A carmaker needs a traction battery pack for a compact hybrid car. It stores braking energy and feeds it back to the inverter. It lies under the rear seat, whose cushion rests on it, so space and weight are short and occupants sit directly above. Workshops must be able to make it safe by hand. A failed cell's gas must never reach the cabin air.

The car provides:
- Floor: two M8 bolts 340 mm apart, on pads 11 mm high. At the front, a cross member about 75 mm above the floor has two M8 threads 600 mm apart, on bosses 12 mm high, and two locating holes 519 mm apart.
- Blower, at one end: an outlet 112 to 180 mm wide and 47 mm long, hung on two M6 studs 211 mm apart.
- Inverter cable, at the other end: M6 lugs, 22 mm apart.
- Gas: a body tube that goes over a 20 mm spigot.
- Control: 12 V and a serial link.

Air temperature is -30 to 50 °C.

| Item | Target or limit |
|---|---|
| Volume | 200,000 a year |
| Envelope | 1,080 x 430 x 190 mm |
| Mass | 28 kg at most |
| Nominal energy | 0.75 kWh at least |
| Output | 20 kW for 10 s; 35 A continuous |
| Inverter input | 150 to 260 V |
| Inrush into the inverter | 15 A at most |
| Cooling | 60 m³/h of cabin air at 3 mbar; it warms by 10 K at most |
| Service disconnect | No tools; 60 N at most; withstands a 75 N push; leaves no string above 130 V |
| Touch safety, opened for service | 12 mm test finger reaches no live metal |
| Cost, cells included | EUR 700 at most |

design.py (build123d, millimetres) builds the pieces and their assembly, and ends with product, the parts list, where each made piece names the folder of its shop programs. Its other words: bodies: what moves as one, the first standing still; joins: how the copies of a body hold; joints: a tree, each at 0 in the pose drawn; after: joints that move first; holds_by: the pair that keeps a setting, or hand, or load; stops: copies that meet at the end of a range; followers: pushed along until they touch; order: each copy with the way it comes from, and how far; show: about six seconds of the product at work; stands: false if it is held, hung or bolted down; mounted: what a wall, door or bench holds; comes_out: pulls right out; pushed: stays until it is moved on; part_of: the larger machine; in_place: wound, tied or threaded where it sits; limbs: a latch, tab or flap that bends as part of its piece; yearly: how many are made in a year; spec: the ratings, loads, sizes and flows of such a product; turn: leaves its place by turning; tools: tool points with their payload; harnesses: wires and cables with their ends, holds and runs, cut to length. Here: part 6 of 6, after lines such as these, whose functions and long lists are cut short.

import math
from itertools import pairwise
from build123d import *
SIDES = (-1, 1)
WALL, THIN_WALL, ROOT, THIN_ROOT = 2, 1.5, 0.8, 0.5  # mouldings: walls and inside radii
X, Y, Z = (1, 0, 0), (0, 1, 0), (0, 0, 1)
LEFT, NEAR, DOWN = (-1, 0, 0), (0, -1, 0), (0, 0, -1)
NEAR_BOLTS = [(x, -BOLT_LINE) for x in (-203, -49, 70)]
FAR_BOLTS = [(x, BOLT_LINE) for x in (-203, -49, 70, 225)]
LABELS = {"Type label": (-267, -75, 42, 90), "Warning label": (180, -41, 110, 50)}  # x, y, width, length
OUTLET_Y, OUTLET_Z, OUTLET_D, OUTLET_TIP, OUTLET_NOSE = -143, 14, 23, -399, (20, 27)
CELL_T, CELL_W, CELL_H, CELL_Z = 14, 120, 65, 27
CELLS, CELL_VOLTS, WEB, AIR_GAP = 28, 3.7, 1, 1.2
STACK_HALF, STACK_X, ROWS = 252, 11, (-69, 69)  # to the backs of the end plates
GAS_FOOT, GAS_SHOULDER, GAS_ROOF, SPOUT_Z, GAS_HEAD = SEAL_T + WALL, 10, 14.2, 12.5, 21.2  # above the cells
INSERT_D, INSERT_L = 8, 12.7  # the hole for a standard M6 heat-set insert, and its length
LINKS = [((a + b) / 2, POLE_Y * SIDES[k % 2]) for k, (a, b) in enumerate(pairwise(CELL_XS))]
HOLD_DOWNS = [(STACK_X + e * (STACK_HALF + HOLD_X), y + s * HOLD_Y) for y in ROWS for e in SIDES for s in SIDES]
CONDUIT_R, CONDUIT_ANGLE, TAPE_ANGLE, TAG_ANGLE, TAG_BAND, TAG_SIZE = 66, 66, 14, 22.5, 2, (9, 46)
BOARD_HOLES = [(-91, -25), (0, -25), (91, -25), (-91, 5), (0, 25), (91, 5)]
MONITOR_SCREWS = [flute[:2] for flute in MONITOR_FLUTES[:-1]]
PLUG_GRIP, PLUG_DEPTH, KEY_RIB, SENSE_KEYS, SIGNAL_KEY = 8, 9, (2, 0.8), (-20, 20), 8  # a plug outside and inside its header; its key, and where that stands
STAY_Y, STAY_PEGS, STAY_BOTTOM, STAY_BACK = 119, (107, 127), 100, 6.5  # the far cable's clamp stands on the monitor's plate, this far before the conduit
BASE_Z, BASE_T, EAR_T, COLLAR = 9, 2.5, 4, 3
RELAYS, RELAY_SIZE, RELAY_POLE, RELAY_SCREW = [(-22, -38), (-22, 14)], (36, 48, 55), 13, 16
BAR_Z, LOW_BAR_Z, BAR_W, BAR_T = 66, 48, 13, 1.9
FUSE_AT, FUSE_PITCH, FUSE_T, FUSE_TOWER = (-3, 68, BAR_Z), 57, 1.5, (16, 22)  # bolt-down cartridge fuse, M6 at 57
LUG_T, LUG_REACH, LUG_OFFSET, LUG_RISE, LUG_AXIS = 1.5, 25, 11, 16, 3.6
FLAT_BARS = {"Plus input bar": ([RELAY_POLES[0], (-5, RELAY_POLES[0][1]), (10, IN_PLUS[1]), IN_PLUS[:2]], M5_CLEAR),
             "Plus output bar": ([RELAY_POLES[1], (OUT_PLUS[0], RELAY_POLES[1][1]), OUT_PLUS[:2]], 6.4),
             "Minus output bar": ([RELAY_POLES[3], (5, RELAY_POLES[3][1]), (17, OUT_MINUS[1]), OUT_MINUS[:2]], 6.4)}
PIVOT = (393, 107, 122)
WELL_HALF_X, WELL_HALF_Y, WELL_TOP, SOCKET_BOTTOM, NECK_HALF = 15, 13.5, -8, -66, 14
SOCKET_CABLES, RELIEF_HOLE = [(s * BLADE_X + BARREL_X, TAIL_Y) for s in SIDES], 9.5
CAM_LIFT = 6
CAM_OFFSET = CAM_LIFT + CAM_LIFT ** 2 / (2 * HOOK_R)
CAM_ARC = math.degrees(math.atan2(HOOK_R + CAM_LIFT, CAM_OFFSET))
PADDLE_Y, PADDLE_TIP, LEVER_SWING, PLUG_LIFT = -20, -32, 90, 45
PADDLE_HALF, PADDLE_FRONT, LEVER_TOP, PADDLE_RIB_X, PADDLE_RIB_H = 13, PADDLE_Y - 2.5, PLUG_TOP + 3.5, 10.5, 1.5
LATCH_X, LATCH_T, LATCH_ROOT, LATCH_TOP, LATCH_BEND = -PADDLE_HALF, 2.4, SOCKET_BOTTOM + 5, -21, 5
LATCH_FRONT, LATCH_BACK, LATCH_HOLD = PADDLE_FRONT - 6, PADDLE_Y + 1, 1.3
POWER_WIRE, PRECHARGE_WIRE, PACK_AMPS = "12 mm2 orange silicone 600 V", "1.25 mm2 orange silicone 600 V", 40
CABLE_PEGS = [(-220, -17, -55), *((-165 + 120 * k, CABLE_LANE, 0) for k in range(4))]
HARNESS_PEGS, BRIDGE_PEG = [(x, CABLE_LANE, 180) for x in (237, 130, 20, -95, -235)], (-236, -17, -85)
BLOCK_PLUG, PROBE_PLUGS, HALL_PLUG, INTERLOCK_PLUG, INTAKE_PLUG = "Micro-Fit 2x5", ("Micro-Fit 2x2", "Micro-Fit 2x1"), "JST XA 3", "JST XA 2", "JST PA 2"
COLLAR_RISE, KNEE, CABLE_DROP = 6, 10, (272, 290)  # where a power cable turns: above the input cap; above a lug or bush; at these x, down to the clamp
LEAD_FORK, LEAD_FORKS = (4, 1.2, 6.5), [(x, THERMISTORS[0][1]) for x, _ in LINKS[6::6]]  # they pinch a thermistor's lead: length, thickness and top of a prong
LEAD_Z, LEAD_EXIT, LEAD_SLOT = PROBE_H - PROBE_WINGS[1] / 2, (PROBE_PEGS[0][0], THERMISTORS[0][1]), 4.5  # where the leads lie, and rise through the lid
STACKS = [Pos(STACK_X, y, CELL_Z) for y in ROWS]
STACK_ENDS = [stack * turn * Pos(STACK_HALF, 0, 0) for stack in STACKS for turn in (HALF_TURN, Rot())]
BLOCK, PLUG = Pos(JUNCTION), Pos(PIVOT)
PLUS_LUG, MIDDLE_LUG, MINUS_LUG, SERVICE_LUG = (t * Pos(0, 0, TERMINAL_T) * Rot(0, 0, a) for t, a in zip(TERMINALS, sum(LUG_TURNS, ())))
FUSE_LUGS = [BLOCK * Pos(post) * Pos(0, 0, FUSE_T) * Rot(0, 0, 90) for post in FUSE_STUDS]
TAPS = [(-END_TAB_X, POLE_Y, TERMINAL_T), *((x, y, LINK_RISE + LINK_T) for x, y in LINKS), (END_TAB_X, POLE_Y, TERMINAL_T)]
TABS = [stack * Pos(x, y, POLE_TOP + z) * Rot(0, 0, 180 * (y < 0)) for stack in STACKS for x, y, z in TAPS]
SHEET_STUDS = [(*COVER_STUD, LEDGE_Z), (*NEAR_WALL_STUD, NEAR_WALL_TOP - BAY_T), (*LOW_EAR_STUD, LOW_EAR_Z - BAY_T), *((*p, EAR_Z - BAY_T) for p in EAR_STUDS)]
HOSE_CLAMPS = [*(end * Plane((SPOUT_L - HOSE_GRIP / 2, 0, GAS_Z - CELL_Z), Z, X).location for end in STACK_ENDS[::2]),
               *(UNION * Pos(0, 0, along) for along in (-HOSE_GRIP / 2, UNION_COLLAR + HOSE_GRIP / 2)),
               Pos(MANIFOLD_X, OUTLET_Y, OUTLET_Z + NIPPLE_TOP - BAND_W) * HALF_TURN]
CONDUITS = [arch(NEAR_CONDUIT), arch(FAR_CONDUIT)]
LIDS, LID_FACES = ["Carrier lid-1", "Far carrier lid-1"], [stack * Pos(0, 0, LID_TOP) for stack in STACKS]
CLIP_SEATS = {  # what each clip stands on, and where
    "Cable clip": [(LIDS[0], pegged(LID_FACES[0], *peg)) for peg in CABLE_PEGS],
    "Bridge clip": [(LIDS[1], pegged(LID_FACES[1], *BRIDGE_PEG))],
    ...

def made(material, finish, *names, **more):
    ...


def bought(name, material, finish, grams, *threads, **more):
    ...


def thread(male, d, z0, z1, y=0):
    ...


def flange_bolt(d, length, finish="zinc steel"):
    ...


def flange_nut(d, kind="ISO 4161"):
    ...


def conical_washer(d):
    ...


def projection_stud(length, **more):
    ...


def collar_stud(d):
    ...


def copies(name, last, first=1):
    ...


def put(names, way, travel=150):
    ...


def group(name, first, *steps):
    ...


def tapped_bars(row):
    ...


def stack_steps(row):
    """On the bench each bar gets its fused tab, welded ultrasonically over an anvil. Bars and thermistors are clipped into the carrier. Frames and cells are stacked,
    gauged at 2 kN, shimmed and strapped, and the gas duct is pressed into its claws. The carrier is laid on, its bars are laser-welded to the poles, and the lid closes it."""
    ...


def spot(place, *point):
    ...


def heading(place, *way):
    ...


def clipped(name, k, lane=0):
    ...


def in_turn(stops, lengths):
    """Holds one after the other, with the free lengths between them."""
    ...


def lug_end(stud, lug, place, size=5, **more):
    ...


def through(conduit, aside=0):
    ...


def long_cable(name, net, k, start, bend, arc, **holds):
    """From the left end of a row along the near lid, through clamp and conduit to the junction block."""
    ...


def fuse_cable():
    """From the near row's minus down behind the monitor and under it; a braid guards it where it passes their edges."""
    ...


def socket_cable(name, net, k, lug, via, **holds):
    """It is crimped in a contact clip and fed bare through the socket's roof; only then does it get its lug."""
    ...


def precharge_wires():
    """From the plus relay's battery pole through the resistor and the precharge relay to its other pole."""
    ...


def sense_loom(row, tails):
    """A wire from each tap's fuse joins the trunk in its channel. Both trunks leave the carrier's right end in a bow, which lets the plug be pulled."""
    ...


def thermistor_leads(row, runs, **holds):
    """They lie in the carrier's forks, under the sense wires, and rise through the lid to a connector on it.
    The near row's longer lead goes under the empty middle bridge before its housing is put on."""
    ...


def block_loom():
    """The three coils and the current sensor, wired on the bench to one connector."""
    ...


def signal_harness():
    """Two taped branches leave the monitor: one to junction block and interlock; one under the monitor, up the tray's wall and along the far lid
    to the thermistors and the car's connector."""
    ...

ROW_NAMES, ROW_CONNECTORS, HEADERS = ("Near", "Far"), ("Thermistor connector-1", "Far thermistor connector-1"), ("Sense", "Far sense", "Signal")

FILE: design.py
NTC_PAIRS = [((f"NTC{k}", colour), ("GND", "black")) for k, colour in enumerate(("white", "grey", "violet", "pink"))]
FORKS, FORK_SPANS = [f"fork{k + 1}" for k in range(len(LEAD_FORKS))], [round(b[0] - a[0], 1) for a, b in pairwise(LEAD_FORKS)]
BLOCK_WIRES = [("COILS", "coil1.1", "brown", 0.33), ("PLUS", "coil2.1", "white", 0.33),  # net, end in the block, colour, amps
               ("COILS", "coil3.1", "brown", 0.33), ("MINUS", "coil4.1", "grey", 0.33),
               ("COILS", "coil5.1", "brown", 0.13), ("PRE", "coil6.1", "violet", 0.13),
               ("+5V", "hall.1", "pink", 0.02), ("GND", "hall.2", "black", 0.02), ("HALL", "hall.3", "blue", 0.001)]
STAY = {"by": "Cable stay-1", "at": spot(CONDUITS[1], CONDUIT_R, -STAY_BACK, 0), "along": heading(CONDUITS[1], *Y), "after": "Socket bolt-1"}
# Supplies: the 56 cells give 207.2 V DC, 40 A (120 A for 10 s), floating; the car gives 12 V, 1.5 A at the white connector.
# Power, 12 mm2: near row's plus and far row's minus to the junction block; between the rows the 125 A fuse and the service plug.
# Precharge, 1.25 mm2, 10 A for a moment: from one pole of the plus relay through 20 ohm and the precharge relay to its other pole.
# Signal connector: three relay coils (two wires each), current sensor (three), interlock and four thermistors (two each); supply, READY and CAN from the car.
# Sense connectors: 29 taps a row, each fused with 0.5 A at its bar; the pins count up from the row's minus.
# The blower and the inverter's cable, which goes on the output studs, belong to the car.
# Earth: the tray's bare lugs are bolted to the car's floor; cover, bay and monitor are bolted to bare faces of the tray.
HARNESSES = [
    long_cable("Plus cable", "PACK+", 0, [99, (-242, -39, 135)], 67.5, 130),
    long_cable("Minus cable", "PACK-", 1, [89, (-243, 97, 135), "bridge", 139.5, (-221, -30, 120)], 60, 149, bridge=clipped("Bridge clip", 1)),
    fuse_cable(),
    socket_cable("Socket cable", "FUSED_MID", 2, lug_end("Fuse stud-2", "Fuse lug-2", FUSE_LUGS[1], 6),
                 [146, spot(FUSE_LUGS[1], LUG_REACH + 2 * KNEE, 0, LUG_AXIS), (418, 88, 141), (421, 127, 141), (413, 138, 133),
                  spot(PLUG, *SOCKET_CABLES[1], WELL_TOP - WALL + KNEE)]),
    socket_cable("Row cable", "ROW1_V28", 1, lug_end("Terminal stud-4", "Angled lug-3", SERVICE_LUG),
                 [41, spot(SERVICE_LUG, LUG_OFFSET, 0, LUG_RISE + KNEE), "stay", 126, *through(CONDUITS[1])], stay=STAY),
    *precharge_wires(),
    sense_loom(0, ([66], [51, (279, -51, 113)])), sense_loom(1, ([54, (279, 58, 113)], [58])),
    thermistor_leads(0, [["ntc0", 109, *in_turn(FORKS, FORK_SPANS), 38, "slot", 43, (234.5, -86, 115), "plug"], ["ntc2", 16, "slot"]],
                     slot={"at": spot(LID_FACES[0], *LEAD_EXIT, -WALL), "along": Z}),
    thermistor_leads(1, [["ntc1", 91.5, *in_turn(FORKS[2:], FORK_SPANS), 59, spot(LID_FACES[1], *LEAD_EXIT, -WALL), "plug"]]),
    block_loom(), signal_harness(),
]

GALVANISED, ORANGE, BLACK, CABLE_ORANGE = "galvanised steel DX51D", "#e4561e plastic", "#1c1c1e plastic", "#ee6a2c plastic"
PRIMER = "#8e9296 paint"
END_PLATES = [f"{name}-{row}" for row in (1, 2) for name in ("End plate", "Blind end plate")]
ROW_LUGS, LUG_ROWS = ["Cable lug-1", *copies("Angled lug", 3)], (0, 0, 1, 1)
ROW_CAPS = ["Tongued cap-1", *copies("Terminal cap", 3)]
PIECES = {
    **made("aluminium A380", "cast aluminium", "Tray"),
    **made("aluminium A380", "aluminium", "Monitor case"),
    **made(GALVANISED, "zinc steel", "Upper cover", "Cover skirt", "Cover stiffener", "Bay floor", "Bay near wall", "Bay end wall", "Far arm"),
    **made("structural steel S355", "zinc steel", "Restraint strap", "Left bracket", "Right bracket", "Near arm", "Monitor plate"),
    **made("structural steel S355", PRIMER, "Left foot", "Right foot"),
    **made("cold-heading steel C10C", PRIMER, "Locating pin"),
    **made("PP", BLACK, "Duct shell", "Duct lid", "End shield"),
    **made("PA6-GF30", BLACK, "Vent outlet"),
    **made("PA6-GF30", BLACK, "Harness guide", set=True),
    **made("rubber EPDM", "black rubber", "Vent manifold"),
    **made("foam", "dark grey foam", "Duct gasket", "Rail seal", "End seal", "Gas seal", "Pressure pad"),
    **made("PP V0", "#3a3c40 plastic", "Cell frame", "End frame"),
    **made("PC V0", BLACK, "Shim"),
    **made("PA6-GF30 V0", "#ddd8c0 plastic", "End plate", "Blind end plate"),
    **made("PBT-GF30 V0", BLACK, "Gas duct", "Gas duct floor"),
    **made("PP V0", BLACK, "Carrier lid", "Far carrier lid"),
    **made("PP V0", ORANGE, "Bus bar carrier", "Fuse cover", "Input cap", "Output cap", "Terminal cap", "Tongued cap"),
    **made("stainless steel 304", "steel", "Sensor spring"),
    **made("aluminium 1050-H14", "aluminium", "Bus bar"),
    **made("aluminium 6101-T6", "tin", "Terminal plate"),
    **made("copper ETP", "copper", "Sense tab"),
    **made("copper ETP", "tin", "Plus input bar", "Plus output bar", "Minus input bar", "Minus output bar"),
    **made("copper ETP", "silver", "Plug link"),
    **made("copper CuCr1Zr", "silver", "Contact clip", set=True),
    **made("brass C260", "tin", "Interlock jumper"),
    **made("PBT-GF30 V0", "#303032 plastic", "Junction base", "Junction hood"),
    **made("PBT-GF30 V0", ORANGE, "Plug socket", "Socket floor", "Plug body"),
    **made("PBT-GF30 V0", "#2a8a4a plastic", "Plug lever"),
    **made("FR4", "green", "Monitor board"),
    **{name: flange_bolt(6, 12, "yellow zinc steel") for name in ("Cover bolt", "Bracket bolt")},
    **{name: flange_bolt(6, 12) for name in ("Arm bolt", "Strap bolt", "Monitor bolt", "Socket bolt")},
    "Stack bolt": flange_bolt(6, 70), "Relay bolt": flange_bolt(5, 12),
    "Terminal nut": flange_nut(5), "Junction nut": flange_nut(6, "DIN 6923, serrated"), "Output nut": flange_nut(6), "Fuse nut": flange_nut(6),
    "Input stud": collar_stud(5), "Output stud": collar_stud(6), "Fuse stud": collar_stud(6),
    "Weld stud": projection_stud(16, hosted=True), "Arm stud": projection_stud(20, hosted=True),  # the car's bay lid and blower go on these
    "Floor stud": projection_stud(16),
    "Weld nut": bought("flange weld nut M6", "cold-heading steel C10C", "blackened steel", 3, thread(False, 6, 6, 0)),
    "Terminal stud": bought("ribbed press-in stud M5x10, head 12", "bolt steel 23MnB4", "zinc steel", 2.5, thread(True, 5, 2, 10)),
    "Insert": bought("knurled heat-set insert M6 x 12.7, for a hole of 8", "brass C360", "brass", 2.8, thread(False, 6, 0, -INSERT_L)),
    "Pivot pin": bought("knurled hinge pin for plastics 4 x 36", "stainless steel 303", "steel", 3.5),
    # The machine screws come with a locking patch, which their catalogue names leave out
    "Board screw": {"bought": "ISO7045 M3x8"}, "Monitor screw": {"bought": "ISO7045 M4x8"}, "Relay screw": {"bought": "ISO7045 M4x8"},
    "Outlet screw": {"bought": "ISO7045 M4x12"}, "Tapping screw": {"bought": "TAPPING 2.9x9.5"},
    "Sleeve": bought("knurled compression limiter 6.6 x 9 x 4", "brass C360", "brass", 1),
    "Stack sleeve": bought("knurled compression limiter 7.6 x 10 x 59", "steel DC01", "zinc steel", 15),
    "Terminal washer": conical_washer(5), "Relay washer": conical_washer(5), "Output washer": conical_washer(6), "Fuse washer": conical_washer(6),
    "Cell": bought("prismatic lithium-ion power cell 3.7 V 4 Ah, 120 x 14 x 65, in an insulating wrap", "aluminium 3003-H14", "aluminium", 215),
    "Main relay": bought("sealed DC contactor 450 V 120 A, coil 12 V 4 W", "PBT-GF30 V0", "#55555a plastic", 210,
                         *(thread(False, 5, BAR_Z - BASE_Z, BAR_Z - BASE_Z - 10, s * RELAY_POLE) for s in SIDES),
                         *(thread(False, 4, 0, 8, s * RELAY_SCREW) for s in SIDES)),
    "Precharge relay": bought("precharge relay 450 V DC 10 A, coil 12 V 1.5 W", "PBT-GF30 V0", BLACK, 20),
    "Precharge resistor": bought("cement resistor 20 ohm 10 W, 60 J pulse", "steatite", "#eeeae0 plastic", 16),
    "Current sensor": bought(f"Hall current sensor 200 A, 5 V, with a snap peg and a {HALL_PLUG} socket", "PBT-GF30 V0", BLACK, 20),
    "Fuse": bought("sand-filled bolt-down traction fuse 125 A 450 V DC 10 kA, body 20 x 40, M6 holes 57 apart", "copper ETP", "tin", 45),  # its body is ceramic
    "Tap fuse": bought("sleeved axial fuse 0.5 A 125 V DC, breaks 300 A", "copper ETP", "#3f8f5a plastic", 0.2),
    "Thermistor": bought(f"snap-in NTC thermistor 10 kilohm with a {INTAKE_PLUG} socket", "PBT-GF30 V0", BLACK, 1),
    "Cell thermistor": bought("surface NTC thermistor 10 kilohm with an insulated aluminium face, a spring seat and sleeved leads", "PBT-GF30 V0", BLACK, 0.5),
    "Cable lug": bought("crimp cable lug M5, 12 mm2", "copper ETP", "tin", 5),
    "Angled lug": bought("right-angle crimp cable lug M5, 12 mm2", "copper ETP", "tin", 5),
    "Fuse lug": bought("crimp cable lug M6, 12 mm2", "copper ETP", "tin", 5.5),
    "Ring terminal": bought("crimp ring terminal M5, 1.25 mm2", "copper ETP", "tin", 0.7),
    "Lug sleeve": bought("heat-shrink sleeve 600 V, 16 long", "LDPE", CABLE_ORANGE, 0.3, flexible=True),
    "Sense connector": bought("30-way shrouded board header, 300 V", "PBT-GF30 V0", ORANGE, 10),
    "Far sense connector": bought("30-way shrouded board header, 300 V, second keying", "PBT-GF30 V0", BLACK, 10),
    "Signal connector": bought("24-way shrouded board header, 12 V", "PBT-GF30 V0", BLACK, 4),
    "Sense plug": bought("30-way latching crimp housing, 300 V", "PBT-GF30 V0", ORANGE, 10),
    "Far sense plug": bought("30-way latching crimp housing, 300 V, second keying", "PBT-GF30 V0", BLACK, 10),
    "Signal plug": bought("24-way latching crimp housing, 12 V", "PBT-GF30 V0", BLACK, 4),
    "Car connector": bought("6-way signal connector with a mounting peg, 12 V", "PBT-GF30 V0", "#eeeeea plastic", 7),
    **{name: bought(f"wire-to-wire connector {plug} with a mounting peg", "PBT-GF30 V0", BLACK, grams)
       for name, plug, grams in zip(("Thermistor connector", "Far thermistor connector", "Block connector"), (*PROBE_PLUGS, BLOCK_PLUG), (2, 1.5, 4))},
    "Interlock socket": bought(f"2-way interlock receptacle with sprung contacts, two snap pegs and a {INTERLOCK_PLUG} socket, 12 V", "PBT-GF30 V0", ORANGE, 3),
    "Push clip": bought("arrow-head push clip 7 x 12", "PA6", BLACK, 0.7),
    "Edge clip": bought("edge clip for a cable tie, sheet 1 to 1.5", "PA6", ORANGE, 1),
    "Cable clamp": bought("hinged twin cable clamp 6.9 with an arrow-head foot", "PA6", ORANGE, 3),
    "Cable clip": bought("hinged twin cable clip 6.9 with an arrow-head foot", "PA6", BLACK, 1),
    "Cable stay": bought("hinged stand-off cable clamp 6.9 with two arrow-head pegs", "PA6", ORANGE, 3),
    "Bridge clip": bought("hinged stand-off cable clip 6.9 x 18 with an arrow-head foot", "PA6", BLACK, 1.2),
    "Wall clip": bought("hinged cable clip 7.5 with an arrow-head foot, for walls of 3", "PA6", ORANGE, 0.7),
    "Floor clip": bought("hinged cable clip 7.5 with an arrow-head foot, for sheet 1.2", "PA6", ORANGE, 0.7),
    "Harness clip": bought("hinged cable clip 6.7 with an arrow-head foot, for walls of 1.2 to 1.5", "PA6", BLACK, 0.7),
    "Tray clip": bought("hinged cable clip 6.7 with an arrow-head foot, for walls of 2.5 to 3.5", "PA6", BLACK, 0.7),
    "Loom clip": bought("hinged stand-off cable clip 4.8 x 31 with an arrow-head foot", "PA6", BLACK, 1.5),
    "Strain relief": bought("split snap-in strain relief bush for cable 6.9, hole 9.5", "PA6", ORANGE, 0.4),
    "Twin conduit": bought("corrugated cable sleeve 14, 76 long", "PP", CABLE_ORANGE, 3),
    "Single conduit": bought("corrugated cable sleeve 8.5, 76 long", "PP", CABLE_ORANGE, 2),
    **{name: bought("PVC harness tape 19", "PVC", "#2c48a8 plastic", 0.5, flexible=True) for name in ("Twin tape", "Single tape")},
    "Cable tag": bought("marker cable tie with a flag 46 x 9", "PA6", "white plastic", 0.3, flexible=True),
    "Cushion": bought("stepped rubber buffer 25 x 12, for a pin of 10", "rubber EPDM", "black rubber", 5),
    "Vent hose": bought("formed EPDM hose 15 x 20", "rubber EPDM", "black rubber", 16),
    "Hose union": bought("straight hose connector 16", "PA6", BLACK, 2),
    "Hose clamp": bought("spring band hose clip 20 x 6", "spring steel", "zinc steel", 2.5, flexible=True),
    **{name: bought("self-adhesive label {} x {}".format(*size[2:]), "PET", "white plastic", 0.7) for name, size in LABELS.items()},
}

product = {
    "name": "Hybrid vehicle traction battery pack",
    "yearly": 200000,
    "part_of": "hybrid car",
    "pieces": PIECES,
    "bodies": {"frame": ["Tray-1"], "plug": ["Plug body-1", "Plug link-1", "Pivot pin-1"], "lever": ["Plug lever-1", "Interlock jumper-1"]},
    "joins": [
        # Spot and projection welds, not seams
        ["Upper cover-1", "Cover skirt-1", "weld"], ["Cover stiffener-1", "Upper cover-1", "weld"],
        ["Left foot-1", "Left bracket-1", "weld"], ["Right foot-1", "Right bracket-1", "weld"],
        ["Locating pin-1", "Left foot-1", "weld"], ["Locating pin-2", "Right foot-1", "weld"],
        ["Bay near wall-1", "Bay floor-1", "weld"], ["Bay end wall-1", "Bay floor-1", "weld"], ["Bay end wall-1", "Bay near wall-1", "weld"],
        *([stud, f"{sheet}-1", "weld"] for stud, sheet in zip(copies("Weld stud", len(SHEET_STUDS)), ["Upper cover", "Bay near wall", *["Bay end wall"] * 3])),
        ["Arm stud-1", "Far arm-1", "weld"], ["Arm stud-2", "Near arm-1", "weld"],
        *([name, "Bay floor-1", "weld"] for name in copies("Weld nut", 2) + copies("Floor stud", 4)),
        # Laser welds on the poles, ultrasonic welds under the tabs, vibration welds round the ducts: one word for all
        *([f"Bus bar-{row * len(LINKS) + k + 1}", f"Cell-{row * CELLS + k + n}", "weld"] for row in range(2) for k in range(len(LINKS)) for n in (1, 2)),
        *([f"Terminal plate-{k + 1}", f"Cell-{n}", "weld"] for k, n in enumerate((1, CELLS, CELLS + 1, 2 * CELLS))),
        *([f"Sense tab-{row * len(TAPS) + k + 1}", bar, "weld"] for row in range(2) for k, bar in enumerate(tapped_bars(row))),
        ["Duct lid-1", "Duct shell-1", "weld"], *([f"Gas duct-{row}", f"Gas duct floor-{row}", "weld"] for row in (1, 2)),
        *([f"Tap fuse-{k + 1}", f"Sense tab-{k + 1}", "crimp"] for k in range(len(TABS))),
        *([f"Terminal stud-{k}", f"Terminal plate-{k}", "press"] for k in range(1, 5)),
        # Knurled inserts, sleeves and studs are pressed in hot, so that the plastic flows round them
        *([f"{name}-{k + 1}", END_PLATES[k // 2], "press"] for name in ("Insert", "Stack sleeve") for k in range(len(HOLD_DOWNS))),
        *([name, "Junction base-1", "press"] for name in (*copies("Sleeve", 4), *copies("Input stud", 2), *copies("Output stud", 2), *copies("Fuse stud", 2))),
        *([name, "Plug socket-1", "press"] for name in copies("Sleeve", 6, 5)), ["Current sensor-1", "Junction base-1", "snap"],
        ["Thermistor-1", "Duct lid-1", "snap"],
        *([f"Bus bar-{k + 1}", f"Bus bar carrier-{k // len(LINKS) + 1}", "snap"] for k in range(2 * len(LINKS))),
        *([f"Gas duct-{k // count + 1}", f"{name}-{k + 1}", "snap"] for name, count in (("Cell frame", len(LINKS)), ("End frame", 2)) for k in range(2 * count)),
        *([name, "Tray-1", "snap"] for name in (*copies("Push clip", 4), "Cable clamp-1")),
        ["Harness guide-1", "Near arm-1", "stake"], ["Car connector-1", "Harness guide-1", "snap"], ["Interlock socket-1", "Plug socket-1", "snap"],
        ["Cushion-1", "Locating pin-1", "press"], ["Cushion-2", "Locating pin-2", "press"], ["Pivot pin-1", "Plug body-1", "press"],
        *(["Vent manifold-1", name, "press"] for name in copies("Gas duct", 2)),
        *([sleeve, lug, "press"] for sleeve, lug in zip(copies("Lug sleeve", 8), [  # shrunk on
            "Cable lug-1", *copies("Angled lug", 5), *copies("Fuse lug", 2)])),
        ["Hose union-1", "Vent manifold-1", "press"], ["Vent hose-1", "Hose union-1", "press"], ["Vent hose-1", "Vent outlet-1", "press"],
        *([clamp, rubber, "clamp"] for clamp, rubber in zip(copies("Hose clamp", len(HOSE_CLAMPS)), ["Vent manifold-1"] * 3 + ["Vent hose-1"] * 2)),
        *([name, "Tray-1", "glue"] for name in (*copies("Rail seal", 4), *copies("End seal", 4), "Duct gasket-1")),
        *([f"Shim-{k}", other, "glue"] for k, plate in enumerate(END_PLATES, 1) for other in (plate, f"Pressure pad-{k}")),
        *([f"Gas seal-{row}", f"Gas duct floor-{row}", "glue"] for row in (1, 2)), *([f"{name}-1", "Upper cover-1", "glue"] for name in LABELS),
        *([f"{name}-{k}", base, "snap"] for name, seats in CLIP_SEATS.items() for k, (base, _) in enumerate(seats, 1)),
        ["Cable stay-1", "Monitor plate-1", "snap"], ["Block connector-1", "Junction base-1", "snap"],
        *([name, lid, "snap"] for name, lid in zip(ROW_CONNECTORS, LIDS)), *([f"{name} plug-1", f"{name} connector-1", "snap"] for name in HEADERS),
        *([name, "Plug socket-1", "snap"] for name in copies("Strain relief", 2)),
        *([lid, f"Bus bar carrier-{k}", "snap"] for k, lid in enumerate(LIDS, 1)), *([cap, LIDS[row], "snap"] for cap, row in zip(ROW_CAPS, LUG_ROWS)),
        ["Input cap-1", "Junction hood-1", "snap"], ["Output cap-1", "Junction hood-1", "snap"], ["Fuse cover-1", "Junction base-1", "snap"],
        ["Edge clip-1", "Bay near wall-1", "clamp"], ["Cable tag-1", "Single conduit-1", "tie"],
        *([f"{name} connector-1", "Monitor board-1", "solder"] for name in HEADERS),
        ["Plug body-1", "Plug link-1", "overmould"], ["Plug lever-1", "Interlock jumper-1", "overmould"],
    ],
    "joints": [
        {"name": "plug", "type": "slide", "on": "frame", "moves": "plug", "at": PIVOT, "axis": Z, "range": [0, PLUG_LIFT], "comes_out": True,
         "after": {"latch": LATCH_BEND, "lever": LEVER_SWING}, "holds_by": ["Plug lever-1", "Plug socket-1"]},
        {"name": "lever", "type": "hinge", "on": "plug", "moves": "lever", "at": PIVOT, "axis": LEFT, "range": [0, LEVER_SWING],
         "after": {"latch": LATCH_BEND}, "holds_by": ["Plug socket-1", "Plug lever-1"]},
    ],
    "followers": [{"joint": "plug", "between": ["Plug lever-1", "Plug socket-1"], "pushed": True}],
    "limbs": [{"name": "latch", "of": "Plug socket-1",
               "box": [[LATCH_X - LATCH_T - 1, LATCH_FRONT - 1, LATCH_ROOT + 0.5], [2 - PADDLE_HALF, LATCH_BACK + 0.3, LATCH_TOP + 1]],
               "at": spot(PLUG, LATCH_X - LATCH_T / 2, PADDLE_FRONT, LATCH_ROOT), "axis": NEAR, "range": [0, LATCH_BEND]}],
    "stops": [{"joint": "plug", "at": 0, "between": ["Plug body-1", "Plug socket-1"]},
              {"joint": "lever", "at": 0, "between": ["Plug lever-1", "Plug body-1"]},
              {"joint": "lever", "at": LEVER_SWING, "between": ["Plug lever-1", "Plug body-1"]}],
    "harnesses": HARNESSES,
    "order": [
        {"put": ["Tray-1"]}, put(copies("End seal", 4), Z), put(copies("Rail seal", 4), Z),
        *stack_steps(0), *stack_steps(1), put(copies("Stack bolt", len(HOLD_DOWNS)), Z),
        put(["Cable clamp-1", "Bridge clip-1", "Tray clip-2", *copies("Cable clip", len(CABLE_PEGS)), *copies("Harness clip", len(HARNESS_PEGS))], Z),
        put(["Wall clip-1", "Tray clip-1"], X),
        put("Duct gasket-1", LEFT), group("duct", "Duct shell-1", put("Duct lid-1", Z), put("Thermistor-1", Z)),
        put("@duct", LEFT), put(copies("Push clip", 2), LEFT), {"put": copies("Push clip", 4, 3), "path": [[-35, 0, 0], [0, 0, 100]]},
        group("far arm", "Far arm-1", put("Arm stud-1", DOWN)), put("@far arm", Y), put(copies("Arm bolt", 4, 3), Y),
        group("near arm", "Near arm-1", put("Arm stud-2", DOWN), put("Harness guide-1", Z), put("Tray clip-3", DOWN)), put("@near arm", Z),
        put(copies("Arm bolt", 2), Z),
        group("near wall", "Bay near wall-1", put("Weld stud-2", DOWN)), group("end wall", "Bay end wall-1", put(copies("Weld stud", 5, 3), DOWN)),
        group("bay", "Bay floor-1", put(copies("Floor stud", 4), DOWN), put(copies("Weld nut", 2), NEAR, 30), put("@end wall", X), put("@near wall", NEAR),
              put(["Floor clip-1", *copies("Harness clip", 7, 6)], Z)),
        put("@bay", X, 250), put(copies("Bracket bolt", 6, 5), Y),
        # The fuse cable and the signal harness are clipped in while their ways lie open: the vent line and the monitor go on over them
        put("Car connector-1", NEAR, 10), {"put": ["Vent manifold-1"], "path": [[-12, 0, 0], [0, 0, 100]]}, put("Hose union-1", NEAR, 20),
        put("Vent outlet-1", LEFT), put(copies("Outlet screw", 2), LEFT),
        # The hose is bent and pushed onto its two spouts; the clips are squeezed open and slid along to their seats
        {"put": ["Vent hose-1"], "in_place": "threaded"}, {"put": copies("Hose clamp", len(HOSE_CLAMPS)), "in_place": "opened"},
        group("board", "Monitor board-1", put(["Sense connector-1", "Far sense connector-1"], LEFT), put("Signal connector-1", X)),
        group("monitor", "Monitor case-1", put("@board", LEFT), put(copies("Board screw", len(BOARD_HOLES)), LEFT),
              put("Monitor plate-1", LEFT), put(copies("Monitor screw", len(MONITOR_SCREWS)), LEFT), put("Cable stay-1", LEFT)),
        {"put": ["@monitor"], "path": [[5, 0, 0], [0, 0, 150]]}, {"put": copies("Monitor bolt", 2), "path": [[45, 0, 0], [0, 0, 150]]},
        put("Signal plug-1", X, PLUG_DEPTH + 1),
        group("left mount", "Left bracket-1", put("Left foot-1", Z), put("Locating pin-1", Z), put("Cushion-1", DOWN)),
        group("right mount", "Right bracket-1", put("Right foot-1", Z), put("Locating pin-2", Z), put("Cushion-2", DOWN)),
        group("sensed bar", "Minus input bar-1", put("Current sensor-1", NEAR, 40)),
        group("junction block", "Junction base-1", put(copies("Sleeve", 4) + copies("Input stud", 2) + copies("Output stud", 2) + copies("Fuse stud", 2), Z),
              {"put": ["Block connector-1"], "path": [[0, 0, 6], [0, -18, 0], [0, 0, 80]]}, put(copies("Main relay", 2), Z), put(copies("Relay screw", 4), DOWN),
              put(["Precharge relay-1", "Precharge resistor-1"], Z), put(copies("Tapping screw", 2), Z), put("Loom clip-1", Z),
              put("@sensed bar", Z), put([f"{name}-1" for name in FLAT_BARS], Z), put(copies("Ring terminal", 2), Z),
              put(copies("Relay washer", 4) + copies("Output washer", 2), Z), put(copies("Relay bolt", 4) + copies("Output nut", 2), Z),
              put("Junction hood-1", Z), put(copies("Tapping screw", 4, 3), Z), put("Fuse-1", Z)),
        put("@junction block", Z), put(copies("Junction nut", 4), Z),
        # The socket is made up as a pigtail on the bench: each cable is crimped to its clip and fed bare through the roof, and only then gets its conduit and lug
        group("socket", "Plug socket-1", put(copies("Sleeve", 6, 5), Y, 20), put(copies("Contact clip", 2), DOWN), put("Socket floor-1", DOWN),
              put(copies("Tapping screw", 6, 5), DOWN), put(copies("Strain relief", 2), Z), put("Interlock socket-1", NEAR)),
        put("@socket", Z), put(copies("Socket bolt", 2), Y),
        # Conduits, tapes, lugs and sleeves come made up on their cables; each is listed where it reaches its place
        {"put": ["Twin conduit-1", "Single conduit-1"], "in_place": "threaded"}, {"put": [*copies("Twin tape", 2), *copies("Single tape", 2)], "in_place": "wound"},
        put(copies("Angled lug", 5, 4) + copies("Fuse lug", 2), Z),
        {"put": copies("Lug sleeve", 8, 5), "in_place": "threaded"}, put(copies("Terminal washer", 6, 5) + copies("Fuse washer", 2), Z),
        put(copies("Terminal nut", 6, 5) + copies("Fuse nut", 2), Z), put(["Output cap-1", "Fuse cover-1"], Z),
        {"put": ["Input cap-1"], "path": [[0, 0, 20], [30, 0, 0], [0, 0, 100]]},
        # The charged rows are connected last, one terminal at a time. Each cap is on from the bench, and is lifted only for its lug; it is listed once
        *(step for k, lug in enumerate(ROW_LUGS, 1) for step in (put(lug, Z), {"put": [f"Lug sleeve-{k}"], "in_place": "threaded"},
                                                                 *(put(name, Z) for name in (f"Terminal washer-{k}", f"Terminal nut-{k}", ROW_CAPS[k - 1])))),
        put(["Sense plug-1", "Far sense plug-1"], LEFT, PLUG_DEPTH + 1),
        put("End shield-1", Z), group("cover", "Upper cover-1", put(["Weld stud-1", "Cover stiffener-1"], DOWN), put("Cover skirt-1", DOWN)),
        put("@cover", Z), put(copies("Cover bolt", len(NEAR_BOLTS + FAR_BOLTS)), Z),
        put("@left mount", NEAR), put("@right mount", NEAR), put(copies("Bracket bolt", 4), NEAR), put("Edge clip-1", Z),
        {"put": ["Cable tag-1"], "in_place": "wound"},
        put([f"{name}-1" for name in LABELS], Z),
        # Lever and pin are fitted to the plug on the bench; the plug goes in with its lever up, once the pack is in the car
        group("lever", "Interlock jumper-1", put("Plug lever-1", Z)),
        group("plug", "Plug link-1", put("Plug body-1", Z)), put("@plug", Z),
        {**put("@lever", spot(Rot(-CAM_ARC, 0, 0), *NEAR), 40), "turn": {"at": spot(PLUG, 0, 0, CAM_OFFSET), "axis": LEFT, "angle": CAM_ARC}},
        put("Pivot pin-1", X, 40),
    ],
    "show": [{"move": {"latch": LATCH_BEND}, "seconds": 0.4}, {"move": {"lever": LEVER_SWING}, "seconds": 1.2}, {"move": {"plug": PLUG_LIFT}, "seconds": 1.4},
             {"move": {"plug": CAM_LIFT}, "seconds": 1.4}, {"move": {"lever": 0}, "seconds": 1.2}, {"move": {"latch": 0}, "seconds": 0.4}],
    "stands": False,  # bolted to the floor of the car
    "mounted": ["Tray-1", "Left foot-1", "Right foot-1"],
    "spec": {"size": [970, 390, 170], "grams": 25000, "volts": 207.2, "amps": PACK_AMPS, "ka": 2.5, "watts_lost": 140, "cooling": "forced air", "ip": "IP20",
             "mates": [["Output stud-1", "stud M6"], ["Output stud-2", "stud M6"], ["Fuse-1", f"holes {FUSE_PITCH}"],
                       ["Fuse stud-1", "stud M6"], ["Fuse stud-2", "stud M6"], ["Fuse lug-1", "lug M6"]],
             "loads": [{"joint": "lever", "newtons": 75},
                       {"on": "Plug lever-1", "newtons": 75, "way": Y, "at": spot(PLUG, 0, PADDLE_FRONT, PADDLE_TIP + 10)},  # a thumb on the paddle
                       {"on": "End plate-1", "newtons": 2000, "way": LEFT, "at": spot(STACK_ENDS[0], 0, 0, CELL_H / 2)}],  # the cells' pressure
             "flows": [{"of": "air", "bar": 0.003, "in": [-380, 0, 48], "out": [STACK_X, 0, 84]},
                       {"of": "vent gas", "bar": 0.1, "in": spot(STACKS[1], 0, 0, CELL_H + GAS_SHOULDER), "out": [OUTLET_TIP + 5, OUTLET_Y, OUTLET_Z], "bore": 10}],
             "swap": {"pull": Z, "grip": "Plug lever-1", "release": "lever", "live": False, "tools": False}},
}
